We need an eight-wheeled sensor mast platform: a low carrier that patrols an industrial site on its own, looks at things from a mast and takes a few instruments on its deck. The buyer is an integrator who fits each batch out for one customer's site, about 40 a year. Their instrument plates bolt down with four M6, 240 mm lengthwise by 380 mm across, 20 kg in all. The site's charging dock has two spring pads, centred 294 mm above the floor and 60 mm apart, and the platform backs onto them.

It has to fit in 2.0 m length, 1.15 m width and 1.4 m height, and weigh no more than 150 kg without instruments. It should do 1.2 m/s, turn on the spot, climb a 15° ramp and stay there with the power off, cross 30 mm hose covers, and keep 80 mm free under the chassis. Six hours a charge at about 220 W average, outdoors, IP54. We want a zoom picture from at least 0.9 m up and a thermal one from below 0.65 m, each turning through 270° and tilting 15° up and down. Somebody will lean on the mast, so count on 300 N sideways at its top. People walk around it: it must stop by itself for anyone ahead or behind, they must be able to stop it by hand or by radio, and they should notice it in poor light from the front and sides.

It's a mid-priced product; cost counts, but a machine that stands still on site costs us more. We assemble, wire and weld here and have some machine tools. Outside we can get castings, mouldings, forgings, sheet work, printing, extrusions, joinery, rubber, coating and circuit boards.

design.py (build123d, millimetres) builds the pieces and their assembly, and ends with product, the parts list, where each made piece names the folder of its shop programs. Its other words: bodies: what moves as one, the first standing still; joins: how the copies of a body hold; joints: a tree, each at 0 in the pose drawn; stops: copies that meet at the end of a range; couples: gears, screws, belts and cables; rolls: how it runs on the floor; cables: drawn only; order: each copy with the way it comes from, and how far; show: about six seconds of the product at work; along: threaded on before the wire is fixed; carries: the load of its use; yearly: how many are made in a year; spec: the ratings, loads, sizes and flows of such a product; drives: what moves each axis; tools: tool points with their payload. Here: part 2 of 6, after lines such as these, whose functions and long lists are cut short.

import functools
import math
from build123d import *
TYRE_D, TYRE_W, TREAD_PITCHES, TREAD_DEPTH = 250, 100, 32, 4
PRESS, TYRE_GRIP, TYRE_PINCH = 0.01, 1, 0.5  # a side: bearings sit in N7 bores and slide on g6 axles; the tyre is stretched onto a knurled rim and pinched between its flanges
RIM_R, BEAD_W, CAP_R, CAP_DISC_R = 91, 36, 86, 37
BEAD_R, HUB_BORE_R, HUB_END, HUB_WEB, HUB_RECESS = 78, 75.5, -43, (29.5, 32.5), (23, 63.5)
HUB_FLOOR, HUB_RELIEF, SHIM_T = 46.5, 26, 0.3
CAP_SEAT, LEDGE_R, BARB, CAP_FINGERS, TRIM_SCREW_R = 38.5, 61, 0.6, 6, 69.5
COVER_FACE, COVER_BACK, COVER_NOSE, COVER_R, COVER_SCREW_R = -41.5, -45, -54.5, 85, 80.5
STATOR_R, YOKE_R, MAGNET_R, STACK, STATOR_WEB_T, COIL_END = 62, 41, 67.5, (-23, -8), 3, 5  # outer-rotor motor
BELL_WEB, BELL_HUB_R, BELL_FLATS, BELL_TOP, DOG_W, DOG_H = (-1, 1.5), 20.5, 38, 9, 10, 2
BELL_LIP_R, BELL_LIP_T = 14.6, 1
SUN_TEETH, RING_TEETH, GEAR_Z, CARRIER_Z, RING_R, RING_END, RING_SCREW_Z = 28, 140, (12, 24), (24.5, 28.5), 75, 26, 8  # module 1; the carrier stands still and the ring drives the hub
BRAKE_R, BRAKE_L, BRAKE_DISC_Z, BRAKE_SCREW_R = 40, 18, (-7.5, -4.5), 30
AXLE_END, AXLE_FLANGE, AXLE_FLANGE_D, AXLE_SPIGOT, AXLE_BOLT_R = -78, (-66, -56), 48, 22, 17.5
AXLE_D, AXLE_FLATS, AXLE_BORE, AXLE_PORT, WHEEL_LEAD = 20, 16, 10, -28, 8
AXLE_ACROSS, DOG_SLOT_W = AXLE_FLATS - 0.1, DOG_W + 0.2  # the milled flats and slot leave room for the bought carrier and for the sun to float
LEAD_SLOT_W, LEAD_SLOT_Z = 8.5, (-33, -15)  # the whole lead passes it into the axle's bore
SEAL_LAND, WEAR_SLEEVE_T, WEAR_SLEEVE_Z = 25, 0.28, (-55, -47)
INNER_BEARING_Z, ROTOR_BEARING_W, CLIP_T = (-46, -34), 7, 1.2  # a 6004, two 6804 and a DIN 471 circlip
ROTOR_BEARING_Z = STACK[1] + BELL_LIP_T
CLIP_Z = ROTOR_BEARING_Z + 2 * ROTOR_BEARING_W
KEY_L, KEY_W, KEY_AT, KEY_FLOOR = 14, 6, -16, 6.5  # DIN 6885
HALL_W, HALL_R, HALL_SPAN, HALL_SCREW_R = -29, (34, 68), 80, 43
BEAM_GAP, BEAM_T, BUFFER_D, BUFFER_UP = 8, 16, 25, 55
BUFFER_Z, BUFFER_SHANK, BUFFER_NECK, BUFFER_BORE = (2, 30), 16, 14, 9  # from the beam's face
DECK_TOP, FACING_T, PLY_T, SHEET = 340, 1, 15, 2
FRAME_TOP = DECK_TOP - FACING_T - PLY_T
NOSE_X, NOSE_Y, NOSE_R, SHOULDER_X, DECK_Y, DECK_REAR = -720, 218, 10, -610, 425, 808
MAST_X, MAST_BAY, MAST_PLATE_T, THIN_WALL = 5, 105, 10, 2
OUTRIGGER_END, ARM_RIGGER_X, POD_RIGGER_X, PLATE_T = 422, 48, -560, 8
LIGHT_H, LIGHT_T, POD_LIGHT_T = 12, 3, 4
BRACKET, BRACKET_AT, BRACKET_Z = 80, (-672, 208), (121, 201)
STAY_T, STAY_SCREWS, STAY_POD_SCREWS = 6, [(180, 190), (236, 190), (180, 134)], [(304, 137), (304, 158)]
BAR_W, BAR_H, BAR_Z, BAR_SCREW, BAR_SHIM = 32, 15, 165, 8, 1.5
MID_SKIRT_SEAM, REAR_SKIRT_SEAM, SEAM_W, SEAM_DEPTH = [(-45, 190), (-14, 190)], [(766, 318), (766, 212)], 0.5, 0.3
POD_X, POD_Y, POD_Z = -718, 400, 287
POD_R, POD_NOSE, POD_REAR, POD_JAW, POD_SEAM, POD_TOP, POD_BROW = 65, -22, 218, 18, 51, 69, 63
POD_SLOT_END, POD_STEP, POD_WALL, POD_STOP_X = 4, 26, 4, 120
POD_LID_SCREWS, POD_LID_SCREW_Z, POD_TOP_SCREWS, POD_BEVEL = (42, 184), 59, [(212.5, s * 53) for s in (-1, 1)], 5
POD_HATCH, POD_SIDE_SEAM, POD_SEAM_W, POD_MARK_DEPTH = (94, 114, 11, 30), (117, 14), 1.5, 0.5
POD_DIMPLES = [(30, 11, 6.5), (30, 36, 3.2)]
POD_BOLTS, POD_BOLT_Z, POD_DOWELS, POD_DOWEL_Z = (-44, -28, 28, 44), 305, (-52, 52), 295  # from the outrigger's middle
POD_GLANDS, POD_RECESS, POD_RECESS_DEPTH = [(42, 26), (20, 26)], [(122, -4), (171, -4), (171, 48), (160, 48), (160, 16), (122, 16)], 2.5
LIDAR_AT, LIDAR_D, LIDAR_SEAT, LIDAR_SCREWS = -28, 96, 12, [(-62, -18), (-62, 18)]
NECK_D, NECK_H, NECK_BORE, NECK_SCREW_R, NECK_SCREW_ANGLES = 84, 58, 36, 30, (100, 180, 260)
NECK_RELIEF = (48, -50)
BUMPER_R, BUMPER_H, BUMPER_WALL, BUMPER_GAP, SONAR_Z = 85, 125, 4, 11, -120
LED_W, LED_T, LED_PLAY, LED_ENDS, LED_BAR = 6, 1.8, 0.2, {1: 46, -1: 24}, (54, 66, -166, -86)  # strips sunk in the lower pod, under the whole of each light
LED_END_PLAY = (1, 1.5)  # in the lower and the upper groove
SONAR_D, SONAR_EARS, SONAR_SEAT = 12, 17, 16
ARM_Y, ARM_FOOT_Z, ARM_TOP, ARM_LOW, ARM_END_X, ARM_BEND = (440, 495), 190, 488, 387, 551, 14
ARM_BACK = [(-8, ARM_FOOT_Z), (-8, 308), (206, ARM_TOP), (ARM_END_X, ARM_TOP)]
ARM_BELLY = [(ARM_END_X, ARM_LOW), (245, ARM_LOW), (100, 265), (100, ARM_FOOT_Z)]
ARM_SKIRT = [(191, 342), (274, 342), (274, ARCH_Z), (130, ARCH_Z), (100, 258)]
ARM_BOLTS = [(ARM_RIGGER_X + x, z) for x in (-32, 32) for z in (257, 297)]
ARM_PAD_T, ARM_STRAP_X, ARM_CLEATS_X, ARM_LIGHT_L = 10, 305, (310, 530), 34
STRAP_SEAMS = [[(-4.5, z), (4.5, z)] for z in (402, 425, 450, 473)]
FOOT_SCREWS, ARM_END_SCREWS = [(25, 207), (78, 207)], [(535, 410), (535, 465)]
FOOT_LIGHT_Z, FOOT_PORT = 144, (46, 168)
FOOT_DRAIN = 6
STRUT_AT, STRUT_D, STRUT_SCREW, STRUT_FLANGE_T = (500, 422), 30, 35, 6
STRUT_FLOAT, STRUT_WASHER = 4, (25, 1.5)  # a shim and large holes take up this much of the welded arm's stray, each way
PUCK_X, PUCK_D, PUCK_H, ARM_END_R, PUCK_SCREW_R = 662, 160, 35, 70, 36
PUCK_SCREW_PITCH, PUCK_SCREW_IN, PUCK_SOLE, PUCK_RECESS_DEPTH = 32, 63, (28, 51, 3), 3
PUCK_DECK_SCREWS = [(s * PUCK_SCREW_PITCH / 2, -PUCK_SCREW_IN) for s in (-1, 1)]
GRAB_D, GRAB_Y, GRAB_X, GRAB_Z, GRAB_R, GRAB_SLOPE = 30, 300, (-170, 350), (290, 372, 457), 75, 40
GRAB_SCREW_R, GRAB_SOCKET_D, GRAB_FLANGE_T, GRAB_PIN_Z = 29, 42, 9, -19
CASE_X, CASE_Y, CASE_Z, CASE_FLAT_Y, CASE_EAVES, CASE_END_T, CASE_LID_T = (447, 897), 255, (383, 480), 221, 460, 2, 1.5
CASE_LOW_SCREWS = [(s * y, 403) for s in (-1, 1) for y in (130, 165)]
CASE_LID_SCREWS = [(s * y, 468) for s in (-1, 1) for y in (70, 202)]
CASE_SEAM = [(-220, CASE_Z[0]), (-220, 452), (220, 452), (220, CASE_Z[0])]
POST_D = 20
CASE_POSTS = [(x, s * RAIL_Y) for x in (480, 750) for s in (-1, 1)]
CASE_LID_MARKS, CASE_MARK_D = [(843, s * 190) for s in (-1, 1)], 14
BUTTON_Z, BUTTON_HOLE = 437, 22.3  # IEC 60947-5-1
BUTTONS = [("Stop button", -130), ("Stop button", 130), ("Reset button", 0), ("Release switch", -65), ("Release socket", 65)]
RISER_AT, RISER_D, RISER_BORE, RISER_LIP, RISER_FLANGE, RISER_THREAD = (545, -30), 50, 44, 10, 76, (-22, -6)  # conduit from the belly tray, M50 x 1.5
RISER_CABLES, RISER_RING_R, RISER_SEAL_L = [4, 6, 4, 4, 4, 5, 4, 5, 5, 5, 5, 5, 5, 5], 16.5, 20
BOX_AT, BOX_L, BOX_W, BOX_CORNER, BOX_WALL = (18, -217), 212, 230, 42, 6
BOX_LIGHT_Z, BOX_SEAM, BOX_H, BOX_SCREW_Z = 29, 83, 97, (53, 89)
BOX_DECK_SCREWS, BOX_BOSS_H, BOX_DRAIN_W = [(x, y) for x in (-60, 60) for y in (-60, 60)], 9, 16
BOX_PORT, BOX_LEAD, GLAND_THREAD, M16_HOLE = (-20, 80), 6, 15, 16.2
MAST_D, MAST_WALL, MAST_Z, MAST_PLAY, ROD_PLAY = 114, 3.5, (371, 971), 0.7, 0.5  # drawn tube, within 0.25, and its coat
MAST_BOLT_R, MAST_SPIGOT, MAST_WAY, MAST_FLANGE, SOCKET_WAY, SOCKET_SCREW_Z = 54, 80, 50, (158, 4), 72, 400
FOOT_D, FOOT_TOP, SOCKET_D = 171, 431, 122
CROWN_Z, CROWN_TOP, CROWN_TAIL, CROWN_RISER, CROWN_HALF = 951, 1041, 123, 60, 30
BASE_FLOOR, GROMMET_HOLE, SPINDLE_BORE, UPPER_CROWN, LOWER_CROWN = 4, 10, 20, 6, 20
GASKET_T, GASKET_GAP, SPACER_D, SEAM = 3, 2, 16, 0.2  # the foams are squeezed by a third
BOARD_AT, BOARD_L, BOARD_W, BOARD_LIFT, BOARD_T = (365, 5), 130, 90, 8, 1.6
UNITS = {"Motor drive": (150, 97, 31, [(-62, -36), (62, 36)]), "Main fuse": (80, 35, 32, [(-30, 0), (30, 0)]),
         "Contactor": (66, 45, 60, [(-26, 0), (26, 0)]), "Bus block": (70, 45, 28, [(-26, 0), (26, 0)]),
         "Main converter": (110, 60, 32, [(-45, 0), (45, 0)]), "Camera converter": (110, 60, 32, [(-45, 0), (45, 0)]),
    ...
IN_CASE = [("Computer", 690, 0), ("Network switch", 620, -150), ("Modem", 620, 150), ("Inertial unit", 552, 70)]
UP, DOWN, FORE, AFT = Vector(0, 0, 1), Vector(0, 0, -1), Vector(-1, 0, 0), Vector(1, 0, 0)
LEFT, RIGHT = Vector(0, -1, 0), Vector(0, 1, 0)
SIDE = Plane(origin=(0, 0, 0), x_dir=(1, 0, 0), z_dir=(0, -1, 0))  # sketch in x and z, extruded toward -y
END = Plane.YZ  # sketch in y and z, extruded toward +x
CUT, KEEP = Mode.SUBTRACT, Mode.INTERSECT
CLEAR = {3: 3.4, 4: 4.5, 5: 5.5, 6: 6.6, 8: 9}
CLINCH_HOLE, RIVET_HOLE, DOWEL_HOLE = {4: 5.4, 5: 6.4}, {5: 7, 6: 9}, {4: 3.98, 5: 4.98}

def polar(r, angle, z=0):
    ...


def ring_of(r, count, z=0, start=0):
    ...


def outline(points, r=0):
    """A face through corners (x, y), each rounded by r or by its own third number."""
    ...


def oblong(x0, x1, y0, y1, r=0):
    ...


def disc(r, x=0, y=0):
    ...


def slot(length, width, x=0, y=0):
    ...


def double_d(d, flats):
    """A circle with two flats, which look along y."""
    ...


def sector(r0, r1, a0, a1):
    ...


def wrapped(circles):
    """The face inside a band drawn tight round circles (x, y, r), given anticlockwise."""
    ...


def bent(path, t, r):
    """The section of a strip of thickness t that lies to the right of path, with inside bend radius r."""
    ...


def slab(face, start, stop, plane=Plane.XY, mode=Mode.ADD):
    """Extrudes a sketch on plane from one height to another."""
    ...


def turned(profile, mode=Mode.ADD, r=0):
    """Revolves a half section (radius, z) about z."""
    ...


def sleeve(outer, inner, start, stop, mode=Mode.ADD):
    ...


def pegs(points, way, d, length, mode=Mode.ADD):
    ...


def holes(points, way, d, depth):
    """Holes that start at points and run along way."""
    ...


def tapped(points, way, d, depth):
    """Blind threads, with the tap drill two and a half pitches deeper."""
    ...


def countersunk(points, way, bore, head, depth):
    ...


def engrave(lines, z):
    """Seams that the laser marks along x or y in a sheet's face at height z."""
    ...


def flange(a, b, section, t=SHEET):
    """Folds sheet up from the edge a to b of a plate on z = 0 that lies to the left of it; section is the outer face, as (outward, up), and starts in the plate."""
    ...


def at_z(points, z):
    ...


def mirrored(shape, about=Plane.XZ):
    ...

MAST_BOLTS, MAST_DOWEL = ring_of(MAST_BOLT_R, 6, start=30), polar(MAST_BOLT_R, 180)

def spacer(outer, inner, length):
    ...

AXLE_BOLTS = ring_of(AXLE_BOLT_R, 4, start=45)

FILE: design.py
def make_buffer_sleeve():
    return spacer(BUFFER_D, BUFFER_NECK - 0.4, BUFFER_Z[1] - BUFFER_Z[0])


# ================================================================ Wheels: origin in the middle of the tyre, z outward
def make_tyre():
    r, w, floor = TYRE_D / 2, TYRE_W / 2, TYRE_D / 2 - TREAD_DEPTH
    both = lambda half: half + [(p[0], -p[1], *p[2:]) for p in half[::-1]]
    half = math.pi * r / TREAD_PITCHES
    a = half - 1.8
    shoulder = [(-a, 26), (-2, 21), (a, 26), (a - 0.5, w + 2), (3.5 - a, w + 2)]
    middle = [(-a, 18.5), (0, 22.5), (a, 18.5), (a - 3, 3.5), (-3, -0.5), (-a - 3, 3.5)]
    with BuildPart() as tread:
        turned(both([(floor - 2, 30), (floor - 11, w - 5), (floor - 10, w - 1), (r - 7, w - 2), (r - 2, w - 7), (r, w - 16)]))
    with BuildPart() as part:
        turned(both([(BEAD_R - TYRE_GRIP, BEAD_W + TYRE_PINCH), (RIM_R + 0.5, BEAD_W + TYRE_PINCH), (RIM_R + 0.5, w + 0.5, 8), (floor - 11, w + 0.5, 6), (floor - 6, w - 5), (floor, w - 14)]))
        for corners, side, shift in ((shoulder, 1, 0), (shoulder, -1, 0.5), (middle, 1, 0.5), (middle, -1, 0)):
            block = tread.part & Solid.extrude(END.offset(r - 20) * outline([(u, side * v) for u, v in corners]), (22, 0, 0))
            add([block.rotate(Axis.Z, 360 * (k + shift) / TREAD_PITCHES) for k in range(TREAD_PITCHES)], clean=False)
    return part.part


COVER_SCREWS, TRIM_SCREWS, RING_SCREW_ANGLES = ring_of(COVER_SCREW_R, 6), ring_of(TRIM_SCREW_R, 6, start=30), (60, 180, 300)


def hub_recess():
    return disc(HUB_RECESS[1]) - disc(HUB_RECESS[0])


def make_wheel_hub():
    seat, shoulder = 16 - PRESS, BEAD_W + 9 + SHIM_T
    with BuildPart() as part:  # the rim and the housing of motor and gears in one, with the seat of a 6002
        turned([(0, 49), (19, 49), (20, 48), (20, BEAD_W), (BEAD_R - 1.5, BEAD_W), (BEAD_R, BEAD_W - 4), (BEAD_R, -BEAD_W), (RIM_R, -BEAD_W), (RIM_R, -BEAD_W - 2.5), (COVER_R, -BEAD_W - 2.5),
                (COVER_R, HUB_END), (HUB_BORE_R + 0.5, HUB_END), (HUB_BORE_R, HUB_END + 0.5), (HUB_BORE_R, 0), (RING_R, 2), (RING_R, RING_END), (HUB_RECESS[1], RING_END), (HUB_RECESS[1] - 3, HUB_WEB[0]),
                (16.5, HUB_WEB[0]), (seat, HUB_WEB[0] + 0.5), (seat, shoulder), (HUB_RELIEF / 2, shoulder), (HUB_RELIEF / 2, HUB_FLOOR), (0, HUB_FLOOR)])
        slab(hub_recess(), HUB_WEB[1], BEAD_W, mode=CUT)
        holes([p + UP * HUB_END for p in COVER_SCREWS], UP, 4, -BEAD_W - HUB_END)
        tapped([p + UP * BEAD_W for p in TRIM_SCREWS], DOWN, 4, 6.6)
        for angle in RING_SCREW_ANGLES:
            countersunk([polar(BEAD_R, angle, RING_SCREW_Z)], -polar(1, angle), CLEAR[4], 9.1, BEAD_R - RING_R + 1)
    return part.part


def make_side_cover():
    (seat, top), spigot = INNER_BEARING_Z, HUB_BORE_R - 0.03
    with BuildPart() as part:  # 6004 seat and 25 x 35 seal seat
        turned([(18, COVER_NOSE), (23, COVER_NOSE), (24, COVER_NOSE + 1), (24, COVER_BACK), (COVER_R, COVER_BACK), (COVER_R, HUB_END), (spigot, HUB_END), (spigot, COVER_FACE - 0.5), (spigot - 0.5, COVER_FACE),
                (26, COVER_FACE), (26, top - 3), (24, top - 3), (24, top), (21.5, top), (21 - PRESS, top - 0.5), (21 - PRESS, seat), (17.5, seat), (17.5, COVER_NOSE + 0.5)])
        holes([p + UP * COVER_BACK for p in COVER_SCREWS], UP, CLEAR[4], HUB_END - COVER_BACK)
    return part.part


def make_trim_ring():
    """It is the rim's loose flange: the tyre comes off with it, and the motor stays shut."""
    with BuildPart() as part:
        turned([(LEDGE_R, BEAD_W), (RIM_R, BEAD_W), (RIM_R, 46.5), (RIM_R - 1.5, 48), (CAP_R + 2, 48), (CAP_R + 1, 47), (CAP_R + 1, CAP_SEAT), (LEDGE_R + 0.5, CAP_SEAT), (LEDGE_R, CAP_SEAT - 0.5)])
        holes([p + UP * BEAD_W for p in TRIM_SCREWS], UP, CLEAR[4], CAP_SEAT - BEAD_W)
    return part.part


def make_hub_cap():
    r, tip, crest = LEDGE_R - 0.2, HUB_WEB[1] + 0.4, LEDGE_R + BARB
    back, lead = BEAD_W - BARB / math.tan(math.radians(35)), tip + (crest - r) / math.tan(math.radians(22))
    finger = SIDE * outline([(r - 1.6, 50), (r - 1.6, tip), (r, tip), (crest, lead), (crest, back), (LEDGE_R, BEAD_W), (r, BEAD_W + 0.3), (r, 50)])
    with BuildPart() as part:
        turned([(0, 53), (CAP_DISC_R - 0.5, 53), (CAP_DISC_R - 0.5, 52.2), (CAP_DISC_R + 0.5, 52.2), (CAP_DISC_R + 0.5, 53), (62, 51.6, 150), (CAP_R, 48, 1.5), (CAP_R, CAP_SEAT), (CAP_R - 2, CAP_SEAT),
                (CAP_R - 2, 46), (62, 49.4, 150), (CAP_DISC_R, 50.6), (0, 50.6)])
        add([Solid.revolve(finger, 12, Axis.Z).rotate(Axis.Z, 360 * k / CAP_FINGERS) for k in range(CAP_FINGERS)])  # they snap under the trim ring, and their sloped backs let go again
        slab(oblong(-5, 5, -RIM_R, 1.2 - CAP_R), CAP_SEAT, 50, mode=CUT)  # pry notch
        slab(oblong(-5, 5, -RIM_R, 3 - CAP_R), CAP_SEAT, 45.5, mode=CUT)
    return part.part


def key_face(width=KEY_W - 0.02):
    """The keyway is P9."""
    return slot(width, KEY_L, 0, KEY_AT)


def lead_slot():
    low, top = LEAD_SLOT_Z
    return slot(LEAD_SLOT_W, top - low, 0, (low + top) / 2)


def make_axle():
    (face, back), shoulder, bore, land = AXLE_FLANGE, INNER_BEARING_Z[0], AXLE_BORE / 2, SEAL_LAND / 2
    spigot, r, tip, groove = AXLE_SPIGOT / 2 - 2 * PRESS, (AXLE_D - PRESS) / 2, 7.5 - PRESS / 2, (CLIP_Z, CLIP_Z + CLIP_T + 0.1)
    with BuildPart() as part:  # the wear sleeve's land; one g6 seat for the 6004, the stator, the rotor's bearings and the planet carrier; the seat of a 6002
        turned([(bore, AXLE_END), (spigot - 0.5, AXLE_END), (spigot, AXLE_END + 0.5), (spigot, face), (AXLE_FLANGE_D / 2, face), (AXLE_FLANGE_D / 2, back), (land, back, 1), (land, shoulder - 1), (land - 0.5, shoulder),
                (r, shoulder), (r, groove[0]), (9.5, groove[0]), (9.5, groove[1]), (r, groove[1]), (r, BEAD_W - 1), (9.4, BEAD_W), (tip, BEAD_W), (tip, 44.5), (7, 45), (0, 45), (0, AXLE_PORT + 4), (bore, AXLE_PORT + 4)])
        for s in (-1, 1):
            slab(oblong(-20, 20, s * AXLE_ACROSS / 2, s * 20), CARRIER_Z[0], BEAD_W, mode=CUT)
        holes([p + UP * face for p in AXLE_BOLTS], UP, 6, back - face)
        slab(lead_slot(), 0, AXLE_D, END, CUT)
        slab(key_face(), -12, -KEY_FLOOR, SIDE, CUT)
    return part.part


def make_stator_key():
    with BuildPart() as part:
        slab(key_face(KEY_W), -KEY_FLOOR - KEY_W, -KEY_FLOOR, SIDE)
    return part.part


def make_circlip():
    with BuildPart() as part:
        slab(sector(9.5, 12.1, 10, 350), 0, CLIP_T)
    return part.part


HALL_SCREWS = [polar(HALL_SCREW_R, 90 + s * 30) for s in (-1, 1)]
BRAKE_SCREWS, BRAKE_Z, BRAKE_PORT = ring_of(BRAKE_SCREW_R, 3, start=90), STACK[0] + STATOR_WEB_T, polar(BRAKE_SCREW_R, 30)
READ_HEAD_AT = polar(HALL_SCREW_R, 270)


def make_stator():
    (low, top), start, root = STACK, INNER_BEARING_Z[1], 47.5
    with BuildPart() as part:  # 27 wound teeth on a dished carrier, whose hub spaces the bearings
        turned([(AXLE_D / 2 + PRESS, start), (13, start), (15, start + 1), (15, low), (STATOR_R, low), (STATOR_R, top), (YOKE_R, top), (YOKE_R, BRAKE_Z), (15, BRAKE_Z), (15, top - 0.7),
                (11.8, top - 0.7), (11.8, ROTOR_BEARING_Z), (AXLE_D / 2 + PRESS, ROTOR_BEARING_Z)])
        add([Solid.extrude(Plane.XY.offset(low) * oblong(root, STATOR_R + 1, -1, 1), (0, 0, top - low)).rotate(Axis.Z, 360 * (k + 0.5) / 27) for k in range(27)], mode=CUT)
        coil = Solid.extrude(END.offset(root) * oblong(-4.2, 4.2, low - COIL_END, top + COIL_END, 3.5), (11.5, 0, 0))
        add([coil.rotate(Axis.Z, 360 * k / 27) for k in range(27)])
        slab(oblong(-KEY_W / 2, KEY_W / 2, 0, 12.8), start, ROTOR_BEARING_Z, mode=CUT)
        slab(oblong(0, AXLE_D, -LEAD_SLOT_W / 2, LEAD_SLOT_W / 2), start, low, mode=CUT)  # open at the hub's end, so that it slides on astride its lead
        pegs([p + UP * low for p in HALL_SCREWS], DOWN, 7, low - HALL_W)
        holes([p + UP * HALL_W for p in HALL_SCREWS] + [READ_HEAD_AT + UP * low], UP, 3, 8)
        holes([p + UP * low for p in [*BRAKE_SCREWS, BRAKE_PORT]], UP, CLEAR[4], STATOR_WEB_T)
    return part.part


def make_magnet_ring():
    with BuildPart() as part:  # 30 poles in a steel yoke
        sleeve(2 * MAGNET_R - 0.06, 2 * STATOR_R + 1.2, HALL_W + 1.5, STACK[1])
        add([Solid.extrude(Plane.XY.offset(HALL_W) * oblong(STATOR_R, STATOR_R + 3, -0.6, 0.6), (0, 0, 30)).rotate(Axis.Z, 12 * k) for k in range(30)], mode=CUT)
    return part.part


def bell_hollow():
    return disc(MAGNET_R - 1.5) - double_d(2 * BELL_HUB_R, BELL_FLATS)


def dog_slot():
    return oblong(-BELL_HUB_R - 6, BELL_HUB_R + 6, -DOG_SLOT_W / 2, DOG_SLOT_W / 2, 4.5)


def make_rotor_bell():
    """It carries the magnets; the flats of its hub drive the brake's disc, and the slot in its end the sun gear.
    The magnets overhang the stack toward the Hall board and so pull the bell outboard: its lip lies inboard of the bearings, and that pull keeps it seated."""
    seat, rim, low, web = 16 - PRESS, MAGNET_R + 2, STACK[1] - 8, BELL_WEB[1]
    with BuildPart() as part:
        turned([(seat + 0.5, BELL_TOP), (BELL_HUB_R, BELL_TOP), (BELL_HUB_R, web), (rim, web), (rim, low), (MAGNET_R + 0.5, low), (MAGNET_R, low + 0.5), (MAGNET_R, STACK[1]),
                (BELL_LIP_R, STACK[1]), (BELL_LIP_R, ROTOR_BEARING_Z), (seat, ROTOR_BEARING_Z), (seat, BELL_TOP - 0.5)])
        slab(bell_hollow(), STACK[1], BELL_WEB[0], mode=CUT)
        slab(dog_slot(), BELL_TOP - DOG_H, BELL_TOP, mode=CUT)
        holes(ring_of(46, 8, BELL_WEB[0]), UP, 25, web - BELL_WEB[0])
    return part.part


def make_sun_gear():
    low = BELL_TOP + 0.1
    with BuildPart() as part:  # the gears are drawn at their pitch circles, without teeth
        sleeve(2 * BELL_HUB_R, AXLE_D + 0.8, low, low + 1.5)
        sleeve(SUN_TEETH, AXLE_D + 0.8, low, GEAR_Z[1] + 0.3)
        for s in (-1, 1):
            slab(oblong(s * 15, s * 19.5, 0.02 - DOG_W / 2, DOG_W / 2 - 0.02), low - DOG_H, low)
    return part.part


def make_planet_carrier():
    planets = ring_of((SUN_TEETH + RING_TEETH) / 4, 3, GEAR_Z[0])
    with BuildPart() as part:
        slab(wrapped([(p.X, p.Y, 8) for p in planets]), *CARRIER_Z)
        slab(disc(13.5), CARRIER_Z[0], BEAD_W - 0.2)
        pegs(planets, UP, (RING_TEETH - SUN_TEETH) / 2 - 0.2, GEAR_Z[1] - GEAR_Z[0])
        pegs(planets, UP, 12, CARRIER_Z[0] - GEAR_Z[0])
        slab(double_d(AXLE_D + 0.03, AXLE_FLATS + 0.03), CARRIER_Z[0], BEAD_W, mode=CUT)
    return part.part


def make_ring_gear():
    r, shield, lugs = RING_R - 0.02, GEAR_Z[0] - 1, RING_SCREW_Z - 4.5
    with BuildPart() as part:  # its shield keeps the grease off the brake
        turned([(SUN_TEETH / 2 + 1, shield), (RING_R - 6, shield), (RING_R - 6, lugs), (r, lugs), (r, RING_END - 0.5), (r - 0.5, RING_END), (RING_TEETH / 2, RING_END), (RING_TEETH / 2, shield + 0.6),
                (SUN_TEETH / 2 + 1, shield + 0.6)])
        for angle in RING_SCREW_ANGLES:
            slab(sector(RING_R - 7, RING_R + 1, angle + 5, angle + 115), lugs, shield, mode=CUT)
        radial(RING_SCREW_ANGLES, RING_R + 1, [RING_SCREW_Z], 4, 8)
    return part.part


def make_hall_board():
    with BuildPart() as part:
        slab(sector(*HALL_R, 90 - HALL_SPAN / 2, 90 + HALL_SPAN / 2), 0, BOARD_T)
        holes(HALL_SCREWS, UP, 3.2, BOARD_T)
    return part.part


def make_encoder_ring():
    return spacer(62, 48.06, 3)


def make_encoder_head():
    with BuildPart() as part:
        slab(oblong(-8, 8, -46.5, -32, 1), STACK[0] - 3, STACK[0])
        slab(oblong(-8, 8, -37.5, -32, 1), INNER_BEARING_Z[1] - 3, STACK[0])
        holes([READ_HEAD_AT + UP * STACK[0]], DOWN, CLEAR[3], 3)
    return part.part


def make_brake_magnet():
    """Magnet, armature and counter-plate are one frame, which keeps the springs' force; drawn lifted."""
    (low, top), bore = BRAKE_DISC_Z, BELL_HUB_R + 1
    with BuildPart() as part:
        turned([(bore, BRAKE_Z), (BRAKE_R, BRAKE_Z), (BRAKE_R, low - 2.6), (BRAKE_R - 5, low - 2.6), (BRAKE_R - 5, low - 0.1), (bore, low - 0.1)])
        sleeve(2 * BRAKE_R, 2 * bore, top + 0.1, BRAKE_Z + BRAKE_L)
        pegs(ring_of(BRAKE_R - 2.7, 3, low - 3, 30), UP, 4.4, top - low + 4)
        holes([p + UP * BRAKE_Z for p in BRAKE_SCREWS], UP, 4, 8.5)
    return part.part


def make_brake_disc():
    with BuildPart() as part:  # it floats on the rotor's flats
        slab(disc(BRAKE_R - 6) - double_d(2 * BELL_HUB_R + 0.1, BELL_FLATS + 0.1), *BRAKE_DISC_Z)
    return part.part


def make_bearing_shim():
    return spacer(31.9, 22, SHIM_T)


def make_lead_seal():
    return spacer(AXLE_BORE + 0.4, WHEEL_LEAD, 12)


def make_wear_sleeve():
    return spacer(SEAL_LAND + 2 * WEAR_SLEEVE_T, SEAL_LAND - 4 * PRESS, WEAR_SLEEVE_Z[1] - WEAR_SLEEVE_Z[0])


def make_wheel_seal():
    return spacer(35.2, SEAL_LAND + 2 * WEAR_SLEEVE_T, 7)


# ================================================================ Front pods: the right one; origin on the neck's axis, in the housing's underside
def pod_face(inset=0, rear=POD_REAR):
    r = POD_R - inset
    return outline([(POD_NOSE - r, -r, r), (rear, -r, 2), (rear, r, 2), (POD_NOSE - r, r, r)])


NECK_SCREWS = [polar(NECK_SCREW_R, a) for a in NECK_SCREW_ANGLES]
POD_BOLT_POINTS = [(POD_RIGGER_X - POD_X + x, -POD_R, POD_BOLT_Z - POD_Z) for x in POD_BOLTS]
POD_DOWEL_POINTS = [(POD_RIGGER_X - POD_X + x, -POD_R, POD_DOWEL_Z - POD_Z) for x in POD_DOWELS]


def make_pod_body():
    inner, lug = POD_R - POD_WALL - 0.3, POD_R - 13
    with BuildPart() as part:
        slab(pod_face(), 0, POD_SEAM)
        slab(oblong(-100, POD_SLOT_END, -70, 70), POD_JAW, POD_SEAM, mode=CUT)
        slab(disc(LIDAR_D / 2 + 3, LIDAR_AT), LIDAR_SEAT, POD_SEAM, mode=CUT)
        first, second = POD_LID_SCREWS
        slab(outline([(30, -lug), (POD_REAR - 8, -lug), (POD_REAR - 8, lug), (second - 14, lug), (second - 24, lug + 8), (first + 24, lug + 8), (first + 14, lug), (30, lug)], 8.5), 3, POD_SEAM, mode=CUT)
        for x in POD_LID_SCREWS:
            for s in (-1, 1):
                slab(oblong(x - 6, x + 6, s * lug, s * inner, 2), POD_SEAM, POD_TOP - 4)
                holes([(x, s * inner, POD_LID_SCREW_Z)], (0, -s, 0), 4, inner - lug)
        slab(slot(62, 18, 16), 4, POD_SEAM, mode=CUT)  # cable way from the neck and the lidar
        holes([(0, 0, 0)], UP, 13, 4)
        holes(NECK_SCREWS, UP, CLEAR[5], LIDAR_SEAT)
        holes([p + UP * 6 for p in NECK_SCREWS], UP, 10, LIDAR_SEAT - 6)
        holes(at_z(LIDAR_SCREWS, 0), UP, CLEAR[3], LIDAR_SEAT)
        holes(POD_BOLT_POINTS, RIGHT, 6, 16)
        holes(POD_DOWEL_POINTS, RIGHT, DOWEL_HOLE[5], 9.5)
        holes([(POD_REAR, *p) for p in POD_GLANDS], FORE, 12, 10)  # right through the pocket's round corner
        tapped(at_z(POD_TOP_SCREWS, POD_SEAM), DOWN, 3, 8)
        slab(outline(POD_RECESS, 3), -POD_R, POD_RECESS_DEPTH - POD_R, SIDE, CUT)
        for mark in (oblong(*POD_HATCH, 3), slot(POD_SEAM_W, 2 * (POD_SEAM - POD_SIDE_SEAM[1]) + POD_SEAM_W, POD_SIDE_SEAM[0], POD_SEAM) - oblong(0, POD_REAR, POD_SEAM, 100)):
            slab(mark, -POD_R, POD_MARK_DEPTH - POD_R, SIDE, CUT)
        for s in (-1, 1):
            for x, z, d in POD_DIMPLES:
                holes([(x, s * POD_R, z)], LEFT * s, d, POD_RECESS_DEPTH)
    return part.part


def make_left_pod_body():
    return mirrored(make_pod_body())

def make_pod_lid():
    with BuildPart() as part:
        slab(pod_face(), POD_SEAM, POD_TOP)
        slab(outline([(-100, POD_BROW), (POD_STEP, POD_BROW), (POD_STEP, POD_TOP - POD_BEVEL), (POD_STEP + POD_BEVEL, POD_TOP), (-100, POD_TOP)]), -70, 70, SIDE, CUT)
        slab(oblong(POD_STEP + 7, POD_REAR - 11, POD_WALL - POD_R, POD_R - POD_WALL, 5), POD_SEAM, POD_TOP - 3, mode=CUT)
        holes([(POD_STOP_X, 0, POD_TOP)], DOWN, BUTTON_HOLE, 3)
        holes(at_z(POD_TOP_SCREWS, POD_TOP), DOWN, CLEAR[3], POD_TOP - POD_SEAM)
        holes(at_z(POD_TOP_SCREWS, POD_TOP), DOWN, 6.5, 4)
        slab(disc(LIDAR_D / 2 + 3, LIDAR_AT), POD_SEAM, POD_BROW - 3, mode=CUT)
        for s in (-1, 1):
            holes([(x, s * POD_R, POD_LID_SCREW_Z) for x in POD_LID_SCREWS], (0, -s, 0), CLEAR[4], POD_WALL)
    return part.part


def make_lidar():
    with BuildPart() as part:
        turned([(0, 0), (LIDAR_D / 2, 0), (LIDAR_D / 2, 14), (LIDAR_D / 2 - 3, 16), (LIDAR_D / 2 - 3, 24), (LIDAR_D / 2, 26), (LIDAR_D / 2, 42, 3), (0, 42)])
        holes([(x - LIDAR_AT, y, 0) for x, y in LIDAR_SCREWS], UP, 3, 8)
    return part.part


NECK_BEVEL = [(20, -NECK_H), (50, -NECK_H), (50, 30 - NECK_H)]


def make_pod_neck():
    r = NECK_D / 2
    with BuildPart() as part:
        turned([(NECK_BORE / 2, -NECK_H), (r, -NECK_H), (r, -15), (r + 6, -9), (r + 6, 0), (NECK_BORE / 2, 0)])
        holes([(0, 0, 0)], DOWN, NECK_RELIEF[0], -NECK_RELIEF[1])
        slab(outline(NECK_BEVEL), -r, r, SIDE, CUT)  # room for the tyre as it rises
        tapped(NECK_SCREWS, DOWN, 5, 12)
        tapped([p + DOWN * NECK_H for p in NECK_SCREWS], UP, 5, 12)
        radial([-65, 65], r, [-22], 4.5, 3)
    return part.part


BUMPER_TOP, BUMPER_LOW = -NECK_H, -NECK_H - BUMPER_H
BUMPER_LIGHT_Z = (BUMPER_LOW + 9, BUMPER_TOP)
BAND_Z, LED_FLOOR, LED_FEED = (BUMPER_LIGHT_Z[0] + LIGHT_H / 2, BUMPER_TOP - LIGHT_H / 2), BUMPER_R - LED_T - LED_PLAY, 163


def bumper_face(r, rear=80):
    corners = [(0, -r), (rear, -r), (rear, r), (0, r)]
    return Face(Wire([*map(Edge.make_line, corners, corners[1:]), Edge.make_three_point_arc((0, r), (-r, 0), (0, -r))]))


def wing_face():
    low, top = BUMPER_LIGHT_Z
    return outline([(-100, BUMPER_LOW), (30, BUMPER_LOW), (56, low), (66, low), (78, low + 14), (78, top - 34), (50, top), (-100, top)])


def led_face(side, play=0):
    """The plan of an LED strip on the outer (1) or inner (-1) flank, or with play that of its groove."""
    band = bumper_face(LED_FLOOR + LED_T + play, LED_ENDS[side] + play) - bumper_face(LED_FLOOR, 90)
    return band - oblong(-100, 100, -side * 100, side * (BUMPER_GAP + 9 - play))


def make_lower_pod():
    r, w = BUMPER_R, BUMPER_WALL
    with BuildPart() as part:
        slab(bumper_face(r), BUMPER_LOW, BUMPER_TOP)
        slab(wing_face(), -100, 100, SIDE, KEEP)
        slab(bumper_face(r - w, 90), BUMPER_LOW + w, BUMPER_TOP - w, mode=CUT)
        slab(oblong(19, 90, w - r, r - w), BUMPER_TOP - w, BUMPER_TOP, mode=CUT)
        slab(oblong(-12, 90, w - r, r - w), BUMPER_LOW, BUMPER_LOW + w, mode=CUT)
        slab(oblong(45, 90, -100, 0), BUMPER_LOW, BUMPER_TOP, mode=CUT)
        stay = BRACKET_AT[0] - BRACKET / 2 + BAR_SHIM - POD_X
        slab(oblong(stay, stay + 14, -105, 1 - r), 128 - POD_Z, 167 - POD_Z)
        holes([(stay, y - POD_Y, z - POD_Z) for y, z in STAY_POD_SCREWS], AFT, 3.4, 12)
        holes([p + UP * BUMPER_TOP for p in NECK_SCREWS], DOWN, CLEAR[5], w)
        holes([p + UP * BUMPER_LOW for p in NECK_SCREWS], UP, 11, w)  # for the driver
        holes([(-4, 0, BUMPER_TOP)], DOWN, 20, w)
        pegs([(2 - r, 0, SONAR_Z + s * SONAR_EARS) for s in (-1, 1)], AFT, 10, SONAR_SEAT - 2)
        holes([(SONAR_SEAT - r, 0, SONAR_Z + s * SONAR_EARS) for s in (-1, 1)], FORE, 2.8, 12)
        holes([(-r - 1, 0, SONAR_Z)], AFT, SONAR_D + 0.8, w + 2)
        for s in (-1, 1):  # seams below the lights' ends
            slab(oblong(-r - 1, 2.2 - r, s * (BUMPER_GAP + 4), s * (BUMPER_GAP + 5)), BUMPER_LOW, BUMPER_LIGHT_Z[0], mode=CUT)
        half, (x0, x1, low, top) = LED_W / 2 + LED_PLAY, LED_BAR
        for side in LED_ENDS:  # grooves for the LED strips, and holes for their leads
            for z, play in zip(BAND_Z, LED_END_PLAY):
                slab(led_face(side, play), z - half, z + half, mode=CUT)
                holes([polar(r, side * LED_FEED, z)], -polar(1, side * LED_FEED), 3.5, w + 1)
        slab(oblong(x0 - LED_PLAY, x1 + LED_PLAY, low - LED_PLAY, top + LED_PLAY), -r, -LED_FLOOR, SIDE, CUT)
        slab(oblong(LED_ENDS[1], x0 + LED_W, BAND_Z[0] - half, BAND_Z[0] + half), -r, -LED_FLOOR, SIDE, CUT)
    return part.part


def make_left_lower_pod():
    return mirrored(make_lower_pod())


def pod_light_blank(side):
    """What lies on the lower pod's flank, from the gap at its nose rearward."""
    slab(bumper_face(BUMPER_R + POD_LIGHT_T), *BUMPER_LIGHT_Z)
    slab(bumper_face(BUMPER_R, 90), *BUMPER_LIGHT_Z, mode=CUT)
    slab(oblong(-100, 100, -side * 100, side * (BUMPER_GAP + 5)), *BUMPER_LIGHT_Z, mode=CUT)


def make_pod_light():
    low, top = BUMPER_LIGHT_Z
    with BuildPart() as part:
        pod_light_blank(1)
        slab(wing_face(), -100, 100, SIDE, KEEP)
        slab(oblong(-100, 50, low + LIGHT_H, top - LIGHT_H), -100, 100, SIDE, CUT)
    return part.part


def make_left_pod_light():
    return mirrored(make_pod_light())


def make_inner_pod_light():
    """Symmetric about z = 0, so that it serves both pods."""
    with BuildPart() as part:
        slab(bumper_face(BUMPER_R + POD_LIGHT_T, 30), -LIGHT_H / 2, LIGHT_H / 2)
        slab(bumper_face(BUMPER_R, 90), -LIGHT_H, LIGHT_H, mode=CUT)
        slab(oblong(-100, 100, -BUMPER_GAP - 5, 100), -LIGHT_H, LIGHT_H, mode=CUT)
    return part.part


def pod_lamp(side):
    with BuildPart() as part:  # as it lies in its groove
        slab(led_face(side), -LED_W / 2, LED_W / 2)
    return part.part


def make_bar_lamp():
    with BuildPart() as part:
        slab(oblong(*LED_BAR), 0, LED_T)
    return part.part


def make_sonar():
    """Origin in its face; the transducer stands in a rubber boot."""
    with BuildPart() as part:
        turned([(0, 0), (SONAR_D / 2, 0), (SONAR_D / 2, 7), (11, 7), (11, 30), (4, 32), (4, 37), (0, 37)])
        slab(slot(2 * SONAR_EARS + 10, 10), SONAR_SEAT, SONAR_SEAT + 3)
        holes([(s * SONAR_EARS, 0, SONAR_SEAT) for s in (-1, 1)], UP, 3.9, 3)
    return part.part


def make_lamp():
    with BuildPart() as part:
        slab(oblong(-20, 20, -9, 9, 2), 0, 5)
    return part.part


def make_nose_lamp():
    with BuildPart() as part:
        slab(oblong(-160, 160, -5, 5), 0, 3)
    return part.part


# ================================================================ Side arms: flat pieces lie in the product's x and z
ARM_W = ARM_Y[1] - ARM_Y[0]


def arm_corners():
    return [(*p, r) for p, r in zip(ARM_BACK + ARM_BELLY, (0, ARM_BEND + SHEET, ARM_BEND + SHEET, 0, 0, ARM_BEND, ARM_BEND, 0))]


def make_outer_cheek():
    with BuildPart() as part:
        slab(outline(arm_corners()[:6] + ARM_SKIRT + arm_corners()[7:]), 0, SHEET)
        holes(at_z(FOOT_SCREWS, 0), UP, CLINCH_HOLE[4], SHEET)
        holes([(4, 262, 0)], UP, 6.5, SHEET)  # vent
    return part.part


def make_inner_cheek():
    with BuildPart() as part:
        slab(outline(arm_corners()), 0, SHEET)
        holes(at_z(ARM_BOLTS, 0), UP, 10, SHEET)
        holes(at_z(ARM_END_SCREWS, 0), UP, 3.9, SHEET)
        holes([(*STRUT_AT, 0)], UP, STRUT_D - 6, SHEET)
    return part.part


def make_arm_back():
    with BuildPart() as part:
        slab(bent(ARM_BACK, SHEET, ARM_BEND), 0, ARM_W - 2 * SHEET)
    return part.part


def make_arm_belly():
    with BuildPart() as part:
        slab(bent(ARM_BELLY, SHEET, ARM_BEND), 0, ARM_W - 2 * SHEET)
    return part.part


def make_arm_pad():
    with BuildPart() as part:
        slab(oblong(ARM_RIGGER_X - 45, ARM_RIGGER_X + 45, 244, 310, 6), 0, ARM_PAD_T)
        holes(at_z(ARM_BOLTS, 0), UP, 8, ARM_PAD_T)
    return part.part


def make_arm_strap():
    with BuildPart() as part:
        slab(oblong(-5, 5, ARM_LOW + 1, ARM_TOP - 1, 1), 0, SHEET)
        engrave(STRAP_SEAMS, SHEET)
    return part.part


def make_arm_cleat():
    with BuildPart() as part:
        slab(outline([(-12, 0), (12, 0), (8, 8), (-8, 8)], 1), 0, PLATE_T)
    return part.part


STRUT_Y = CASE_Y + STRUT_FLOAT
STRUT_L = ARM_Y[0] - STRUT_Y - STRUT_FLANGE_T


def make_arm_strut():
    return spacer(STRUT_D, STRUT_D - 2 * THIN_WALL, STRUT_L)


def make_strut_liner():
    r, end = STRUT_D / 2 - 3, ARM_Y[0] - CASE_Y + 2 * SHEET + 1
    with BuildPart() as part:  # it keeps the antenna's cable off the metal
        turned([(r - 1.5, -2), (r + 2 * STRUT_FLOAT + 1, -2), (r + 2 * STRUT_FLOAT + 1, 0), (r - 0.2, 0), (r - 0.2, end), (r - 1.5, end)])
    return part.part


def strut_plate(t, screw_hole):
    with BuildPart() as part:
        slab(slot(2 * STRUT_SCREW + 24, STRUT_D + 12), 0, t)
        holes([(0, 0, 0)], UP, STRUT_D - 6, t)
        holes([(s * STRUT_SCREW, 0, 0) for s in (-1, 1)], UP, screw_hole, t)
    return part.part


def make_strut_flange():
    return strut_plate(STRUT_FLANGE_T, 5)


def make_strut_shim():
    """Cut from sheet of 1 to 8, and picked to fill the gap that the welded arm leaves."""
    return strut_plate(STRUT_FLOAT, CLEAR[6])


FOOT_X, FOOT_Y = (ARM_BACK[0][0] - 3, ARM_BELLY[-1][0] + 3), (DECK_Y + 3, ARM_Y[1] + 4)


def make_arm_foot():
    """The right one, in the product's coordinates."""
    (x0, x1), (y0, y1) = FOOT_X, FOOT_Y
    with BuildPart() as part:
        slab(outline([(y0, 92), (y1 - 16, 97), (y1, 136), (y1, 225), (y1 - 2.5, 242), (y0, 242)], 0.8), x0, x1, END)
        slab(oblong(x0 + 2.7, x1 - 2.7, ARM_Y[0] - 0.3, ARM_Y[1] + 0.3), ARM_FOOT_Z, 242, mode=CUT)
        slab(outline([(y0 + 3, 96), (y1 - 18, 100), (y1 - 4, 137), (y1 - 4, ARM_FOOT_Z - 4), (ARM_Y[1] - SHEET, ARM_FOOT_Z), (ARM_Y[0] + SHEET, ARM_FOOT_Z), (y0 + 3, ARM_FOOT_Z - 8)]), x0 + 5, x1 - 5, END, CUT)
        for z in (183, 224):  # panel seams
            slab(oblong(x0 - 1, x1, y0, y1 + 1) - oblong(x0 + 0.8, x1 + 1, y0 - 1, y1 - 0.8), z - 0.6, z + 0.6, mode=CUT)
        holes([(x, y1, 183) for x in (26, 70)], LEFT, 3.6, 1.5)
        holes([(x0, ARM_Y[0] + 22, z) for z in (122, 176)], AFT, 4.5, 2)
        holes([(x, y1, z) for x, z in FOOT_SCREWS], LEFT, CLEAR[4], 4)
        holes([(x, y1, 123) for x in (6, 76)], LEFT, 9, 12)  # drains
        holes([((x0 + x1) / 2, y0 + 3.5 + FOOT_DRAIN / 2, 92)], UP, FOOT_DRAIN, 6)  # drain at the floor's lowest edge
        holes([(52, y1, z) for z in (191, 198)], LEFT, 5, 2)
        holes([(FOOT_PORT[0], y0, FOOT_PORT[1])], RIGHT, 20, 4)
        slab(slot(84, 5, (x0 + x1) / 2, FOOT_LIGHT_Z + LIGHT_H / 2), -y1, 5 - y1, SIDE, CUT)
    return part.part


def make_left_arm_foot():
    return mirrored(make_arm_foot())


def make_foot_light():
    with BuildPart() as part:
        slab(oblong(*FOOT_X, FOOT_LIGHT_Z, FOOT_LIGHT_Z + LIGHT_H, 1), 0, LIGHT_T)
    return part.part


def arm_section(inset):
    """The arm's section in y and z about its middle."""
    return oblong(inset - ARM_W / 2, ARM_W / 2 - inset, inset - (ARM_TOP - ARM_LOW) / 2, (ARM_TOP - ARM_LOW) / 2 - inset, 1)


def make_arm_light():
    with BuildPart() as part:
        slab(arm_section(0), 0, ARM_LIGHT_L, END)
        slab(arm_section(SHEET), 0, ARM_LIGHT_L, END, CUT)
    return part.part


PUCK_SCREWS = ring_of(PUCK_SCREW_R, 3)


def make_arm_end():
    """The right one; origin under the middle of its round end."""
    r, h, front = ARM_END_R, ARM_TOP - ARM_LOW, ARM_END_X + ARM_LIGHT_L - PUCK_X
    arm = Plane(origin=(0, sum(ARM_Y) / 2 - DECK_Y, h / 2), x_dir=(0, 1, 0), z_dir=(1, 0, 0))
    with BuildPart() as part:
        slab(outline([(front, -r, 12), (r, -r, r), (r, r, r), (front, r, 0)]), 0, h)
        slab(arm_section(SHEET + 0.3), front - ARM_LIGHT_L - 28, front, arm)
        slab(outline([(front + 3, 3 - r, 9), (r - 3, 3 - r, r - 3), (r - 3, r - 3, r - 3), (front + 3, r - 3, 0)]), 3, h - 3, mode=CUT)
        slab(arm_section(SHEET + 3.3), front - ARM_LIGHT_L - 28, front + 3, arm, CUT)
        slab(oblong(front - ARM_LIGHT_L + 6, front - 6, 14, h - 14, 4), -r, r, SIDE, CUT)  # the light shines through here
        inner = ARM_Y[0] + SHEET + 0.3 - DECK_Y
        screws = [(x - PUCK_X, inner, z - ARM_LOW) for x, z in ARM_END_SCREWS]
        pegs(screws, RIGHT, 9, 11)
        holes(screws, RIGHT, 2.8, 11)
        pegs(PUCK_SCREWS, UP, 9, 12)
        holes(PUCK_SCREWS, UP, 2.8, 12)
        holes([(0, 0, 0)], UP, 30, 3)
        holes([(0, 0, h)], DOWN, 56, 1)
        slab(oblong(front, front + 8, r - 1.2, r + 1), 0, h, mode=CUT)
    return part.part


def make_left_arm_end():
    return mirrored(make_arm_end())


def make_puck():
    r, top = PUCK_D / 2, ARM_LOW - DECK_TOP
    with BuildPart() as part:
        turned([(r - 3, 0), (r, 3), (r, PUCK_H, 5), (58, PUCK_H), (58, top), (15, top), (15, top - 3), (55, top - 3), (55, PUCK_H - 3), (r - 3, PUCK_H - 3, 2), (r - 3, 4), (r - 6, 1), (r - 6, 0)])
        bosses = [(x, s * y, 0) for x, y in PUCK_DECK_SCREWS for s in (-1, 1)]
        pegs(bosses, UP, 11, PUCK_H - 2)
        half, inner, t = PUCK_SOLE
        for s in (-1, 1):  # soles, which bridge the deck's holes
            slab(disc(r - 3) & oblong(-half, half, s * inner, s * r), 0, t)
        holes(bosses, UP, 3.3, 16)
        holes([p + UP * top for p in PUCK_SCREWS], DOWN, 3.9, 3)
    return part.part


def make_radio_antenna():
    with BuildPart() as part:
        turned([(0, 0), (22, 0), (22, 12, 3), (0, 12)])
    return part.part


def grab_corners():
    low, knee, top = GRAB_Z
    run = (top - knee) / math.tan(math.radians(GRAB_SLOPE))
    return [(GRAB_X[0], 0, low), (GRAB_X[0], 0, knee), (GRAB_X[0] + run, 0, top), (GRAB_X[1] - run, 0, top), (GRAB_X[1], 0, knee), (GRAB_X[1], 0, low)]


def make_grab_rail():
    with BuildPart() as part:
        with BuildLine() as path:
            FilletPolyline(*grab_corners(), radius=GRAB_R)
        with BuildSketch(Plane(origin=grab_corners()[0])):
            Circle(GRAB_D / 2)
            Circle(GRAB_D / 2 - THIN_WALL, mode=CUT)
        sweep(path=path.line)
        holes([(x, -GRAB_D, FRAME_TOP + GRAB_PIN_Z) for x in GRAB_X], RIGHT, CLEAR[5], 2 * GRAB_D)
    return part.part


def make_grab_socket():
    r, bore = GRAB_SOCKET_D / 2, GRAB_D / 2 + 0.15
    with BuildPart() as part:  # under the deck, and bolted through it
        turned([(bore, 0), (36, 0), (36, -GRAB_FLANGE_T), (r, -GRAB_FLANGE_T), (r, -27), (r - 1, -28), (bore, -28)])
        holes(ring_of(GRAB_SCREW_R, 3, start=30), DOWN, 6, GRAB_FLANGE_T)
        holes([(0, 0, GRAB_PIN_Z)], RIGHT, CLEAR[5], r + 1)
        holes([(0, 0, GRAB_PIN_Z)], LEFT, 5, r + 1)
    return part.part


# ================================================================ Rear enclosure, in the product's x and y: a hood over sealed units, which drains at its floor's corners
CASE_INSIDE = (CASE_X[0] + CASE_END_T, CASE_X[1] - CASE_END_T)


def unit_holes(units, z):
    return [(x + u, y + v, z) for name, x, y in units for u, v in UNITS[name][3]]


def make_enclosure_tray():
    (x0, x1), y, b = CASE_INSIDE, CASE_Y, 2 * SHEET
    with BuildPart() as part:
        slab(oblong(x0 + b, x1 - b, b - y, y - b), 0, SHEET)
        wall, tab = [(-b - 0.5, 0), (0, 0), (0, CASE_EAVES - CASE_Z[0] - 2)], [(-b - 0.5, 0), (0, 0), (0, 32)]
        flange((x0, -y), (x1, -y), wall)
        flange((x1, y), (x0, y), wall)
        flange((x1, b + 3 - y), (x1, y - b - 3), tab)
        flange((x0, y - b - 3), (x0, b + 3 - y), tab)
        holes([(x0, v, z - CASE_Z[0]) for v, z in CASE_LOW_SCREWS], AFT, CLINCH_HOLE[4], x1 - x0)
        holes([(STRUT_AT[0], -y, STRUT_AT[1] - CASE_Z[0])], RIGHT, STRUT_D - 6 + 2 * STRUT_FLOAT, 2 * y)
        holes([(STRUT_AT[0] + s * STRUT_SCREW, -y, STRUT_AT[1] - CASE_Z[0]) for s in (-1, 1)], RIGHT, 5 + 2 * STRUT_FLOAT, 2 * y)
        holes(at_z(CASE_POSTS, 0), UP, CLEAR[6], SHEET)
        holes(unit_holes(IN_CASE, 0), UP, CLEAR[4], SHEET)
        holes([(*RISER_AT, 0)], UP, RISER_D + 3, SHEET)
    return part.part


def make_enclosure_lid():
    """Its top lies on z = 0 and it is folded toward +z."""
    (x0, x1), y, t, b = CASE_INSIDE, CASE_FLAT_Y, CASE_LID_T, 2 * CASE_LID_T
    with BuildPart() as part:
        slab(oblong(x0 + b, x1 - b, b - y, y - b), 0, t)
        eaves, tab = [(-b - 0.5, 0), (0, 0), (CASE_Y - y, CASE_Z[1] - CASE_EAVES)], [(-b - 0.5, 0), (0, 0), (0, 20)]
        flange((x0, -y), (x1, -y), eaves, t)
        flange((x1, y), (x0, y), eaves, t)
        flange((x1, b + 3 - y), (x1, y - b - 3), tab, t)
        flange((x0, y - b - 3), (x0, b + 3 - y), tab, t)
        holes([(x0, v, CASE_Z[1] - z) for v, z in CASE_LID_SCREWS], AFT, CLINCH_HOLE[4], x1 - x0)
        for p in CASE_LID_MARKS:  # engraved
            slab(disc((CASE_MARK_D + SEAM_W) / 2, *p) - disc((CASE_MARK_D - SEAM_W) / 2, *p), 0, SEAM_DEPTH, mode=CUT)
    return part.part


def enclosure_end():
    half = [(CASE_Y + 1, CASE_Z[0]), (CASE_Y + 1, CASE_EAVES + 1), (CASE_FLAT_Y + 1, CASE_Z[1] + 1)]
    with BuildPart() as part:
        slab(outline(half + [(-y, z) for y, z in half[::-1]], 2), 0, CASE_END_T)
        holes(at_z(CASE_LOW_SCREWS + CASE_LID_SCREWS, 0), UP, CLEAR[4], CASE_END_T)
    return part.part


def make_enclosure_front():
    with BuildPart() as part:
        add(enclosure_end())
        engrave([CASE_SEAM], 0)
    return part.part


def make_enclosure_back():
    with BuildPart() as part:
        add(enclosure_end())
        holes([(y, BUTTON_Z, 0) for name, y in BUTTONS], UP, BUTTON_HOLE, CASE_END_T)
    return part.part


def make_enclosure_post():
    return spacer(POST_D, CLEAR[6], CASE_Z[0] - DECK_TOP)


BUTTON_BODY = [(0, -40), (9, -40), (9, -14), (11, -14), (11, 0), (14.5, 0), (14.5, 8)]


def make_stop_button():
    with BuildPart() as part:
        turned([*BUTTON_BODY, (10, 8), (10, 16), (20, 16), (20, 28, 8), (0, 28)])
    return part.part


def make_reset_button():
    with BuildPart() as part:
        turned([*BUTTON_BODY, (11, 8), (11, 7), (0, 7)])
    return part.part


def make_release_switch():
    """A lock barrel, with its key withdrawn as in service."""
    with BuildPart() as part:
        turned([*BUTTON_BODY, (10, 8), (10, 14, 1), (0, 14)])
        slab(slot(9, 2.4), -4, 14, mode=CUT)
    return part.part


def make_release_socket():
    with BuildPart() as part:
        turned([*BUTTON_BODY, (12, 8), (12, 14, 2), (0, 14)])
    return part.part


RISER_TOP = CASE_Z[0] + SHEET + RISER_LIP - DECK_TOP
RISER_WAYS = ring_of(RISER_RING_R, len(RISER_CABLES))


def make_riser():
    """A bulkhead conduit; origin in the deck's top, where its shoulder sets the squeeze of its gasket."""
    r, bore, low, flange_top = RISER_D / 2, RISER_BORE / 2, RISER_THREAD[0], GASKET_GAP + 4
    with BuildPart() as part:
        turned([(bore, low), (r - 1, low), (r, low + 1), (r, 0), (r + 3, 0), (r + 3, GASKET_GAP), (RISER_FLANGE / 2, GASKET_GAP), (RISER_FLANGE / 2, flange_top), (r, flange_top),
                (r, RISER_TOP - 1), (r - 1, RISER_TOP), (bore + 0.5, RISER_TOP), (bore, RISER_TOP - 0.5)])
    return part.part


def make_riser_gasket():
    return spacer(RISER_FLANGE - 1, RISER_D + 7, GASKET_T)


def make_riser_seal():
    r = RISER_BORE / 2 + 1.25
    with BuildPart() as part:
        turned([(0, 0), (r - 2, 0), (r, 4), (r, RISER_SEAL_L), (0, RISER_SEAL_L)])
        for p, d in zip(RISER_WAYS, RISER_CABLES):
            holes([p], UP, d, RISER_SEAL_L)
    return part.part


def make_button_nut():
    return spacer(29, 22, 6)


# ================================================================ Deck box: origin in the middle of its underside
def box_face(inset=0):
    a, b, c = BOX_L / 2 - inset, BOX_W / 2 - inset, BOX_CORNER - inset * (2 - math.sqrt(2))
    return outline([(a, c - b), (a, b - c), (a - c, b), (c - a, b), (-a, b - c), (-a, c - b), (c - a, -b), (a - c, -b)], 16 - inset)


BOX_SIDES = [(way, way * half, way.cross(UP) * (other - BOX_CORNER - 12)) for way, half, other in
             ((AFT, BOX_L / 2, BOX_W / 2), (FORE, BOX_L / 2, BOX_W / 2), (LEFT, BOX_W / 2, BOX_L / 2), (RIGHT, BOX_W / 2, BOX_L / 2))]


def box_screws(z, inset=0):
    return [(way, [middle - way * inset + aside * s + UP * z for s in (-1, 1)]) for way, middle, aside in BOX_SIDES]


def box_screw_holes(z):
    for way, points in box_screws(z):
        holes(points, -way, 3.4, BOX_WALL)
        holes(points, -way, 6.5, 3)


def make_box_base():
    with BuildPart() as part:
        slab(box_face(3), 0, 2)
        slab(box_face(), 2, BOX_LIGHT_Z)
        slab(box_face(BOX_WALL), 3, BOX_LIGHT_Z, mode=CUT)
        for way, points in box_screws(3, BOX_WALL + 0.3):  # pillars for wall and lid
            for p in points:
                slab(oblong(0, 10, -5, 5, 1), 0, BOX_H - 6.3, Plane(origin=p, x_dir=-way, z_dir=UP))
                slab(oblong(-1, 1, -4, 4), 0, BOX_LIGHT_Z - 3, Plane(origin=p, x_dir=-way, z_dir=UP))
        for z in BOX_SCREW_Z:
            for way, points in box_screws(z, BOX_WALL):
                holes(points, -way, 2.3, 11)
        for way, points in box_screws(9):  # air inlets
            holes(points, -way, 6.5, BOX_WALL + 11)
        for way, middle, aside in BOX_SIDES:  # drains, through the floor and out under the wall
            edge = Plane(origin=middle, x_dir=-way, z_dir=UP)
            slab(oblong(0, BOX_WALL + 8, -BOX_DRAIN_W / 2, BOX_DRAIN_W / 2), 0, 2, edge, CUT)
            slab(oblong(BOX_WALL, BOX_WALL + 8, -BOX_DRAIN_W / 2, BOX_DRAIN_W / 2), 0, 3, edge, CUT)
        pegs(at_z(BOX_DECK_SCREWS, 0), UP, 12, BOX_BOSS_H)  # they keep the screws out of the wet
        holes(at_z(BOX_DECK_SCREWS, 0), UP, 4.5, BOX_BOSS_H)
        holes([(*BOX_PORT, 0)], UP, 26, 3)  # clear of the gland, which seats on the deck
        pegs(unit_holes([("Air sensor", 0, 0)], 3), UP, 14, 5)
        holes(unit_holes([("Air sensor", 0, 0)], 0), UP, CLEAR[4], 8)
        holes(unit_holes([("Air sensor", 0, 0)], 0), UP, 9, 4)
    return part.part


def make_box_light():
    with BuildPart() as part:
        slab(box_face(), 0, LIGHT_H)
        slab(box_face(BOX_WALL), 0, LIGHT_H, mode=CUT)
    return part.part


def make_box_wall():
    with BuildPart() as part:
        slab(box_face(), BOX_LIGHT_Z + LIGHT_H, BOX_SEAM)
        slab(box_face(BOX_WALL), 0, BOX_SEAM, mode=CUT)
        box_screw_holes(BOX_SCREW_Z[0])
        holes([(-16, -BOX_W / 2, BOX_SCREW_Z[0] + 2)], RIGHT, 3.5, 2)
    return part.part


def make_box_lid():
    with BuildPart() as part:
        slab(box_face(1), BOX_SEAM, BOX_SEAM + 1)
        slab(box_face(), BOX_SEAM + 1, BOX_H)
        slab(box_face(BOX_WALL), BOX_SEAM, BOX_H - 3, mode=CUT)
        box_screw_holes(BOX_SCREW_Z[1])
        holes([(s * (BOX_L / 2 - 34), k * (BOX_W / 2 - 34), BOX_H) for s in (-1, 1) for k in (-1, 1)], DOWN, 7, 1)
        for way, middle, aside in BOX_SIDES:  # finger notches
            slab(outline([(-18, BOX_H + 1), (-14, BOX_SEAM + 3), (14, BOX_SEAM + 3), (18, BOX_H + 1)]), -4, 0, Plane(origin=middle, x_dir=UP.cross(way), z_dir=way), CUT)
    return part.part


# ================================================================ Mast: origin on its axis, z as in the product
MAST_SEAT = MAST_D + MAST_PLAY
MAST_SCREW_ANGLES, ROD_PORT_ANGLES, ROD_PORT_Z = (90, 270), (-13, 13), 358
CROWN_SCREW_Z = (CROWN_Z + MAST_Z[1]) / 2


def radial(angles, r, heights, d, depth, blind=False):
    """Holes toward the z axis, from radius r."""
    for angle in angles:
        (tapped if blind else holes)([polar(r, angle, z) for z in heights], -polar(1, angle), d, depth)


def make_mast_socket():
    """Its flange laps the deck, with a gasket between."""
    r, bore, spigot, under = SOCKET_D / 2, SOCKET_WAY / 2, MAST_SPIGOT / 2, DECK_TOP + GASKET_GAP
    rim, top = MAST_FLANGE[0] / 2, under + MAST_FLANGE[1]
    with BuildPart() as part:
        turned([(bore, FRAME_TOP - 4), (spigot - 0.5, FRAME_TOP - 4), (spigot, FRAME_TOP - 3.5), (spigot, FRAME_TOP), (r, FRAME_TOP), (r, under), (rim, under), (rim, top - 1), (r, top),
                (r, FOOT_TOP - 0.5), (r - 0.5, FOOT_TOP), (MAST_SEAT / 2 + 1, FOOT_TOP), (MAST_SEAT / 2, FOOT_TOP - 1), (MAST_SEAT / 2, MAST_Z[0]),
                (55, MAST_Z[0]), (55, under), (47, under), (47, FRAME_TOP + 3), (bore, FRAME_TOP + 3)])
        tapped([p + UP * FRAME_TOP for p in MAST_BOLTS], UP, 6, 12)
        holes([MAST_DOWEL + UP * FRAME_TOP], UP, DOWEL_HOLE[5], 11)
        radial(ROD_PORT_ANGLES, r, [ROD_PORT_Z], GROMMET_HOLE, 12)
        radial(MAST_SCREW_ANGLES, r, [SOCKET_SCREW_Z], CLEAR[4], 6)
    return part.part


def make_mast_gasket():
    return spacer(MAST_FLANGE[0] - 2, SOCKET_D, GASKET_T)
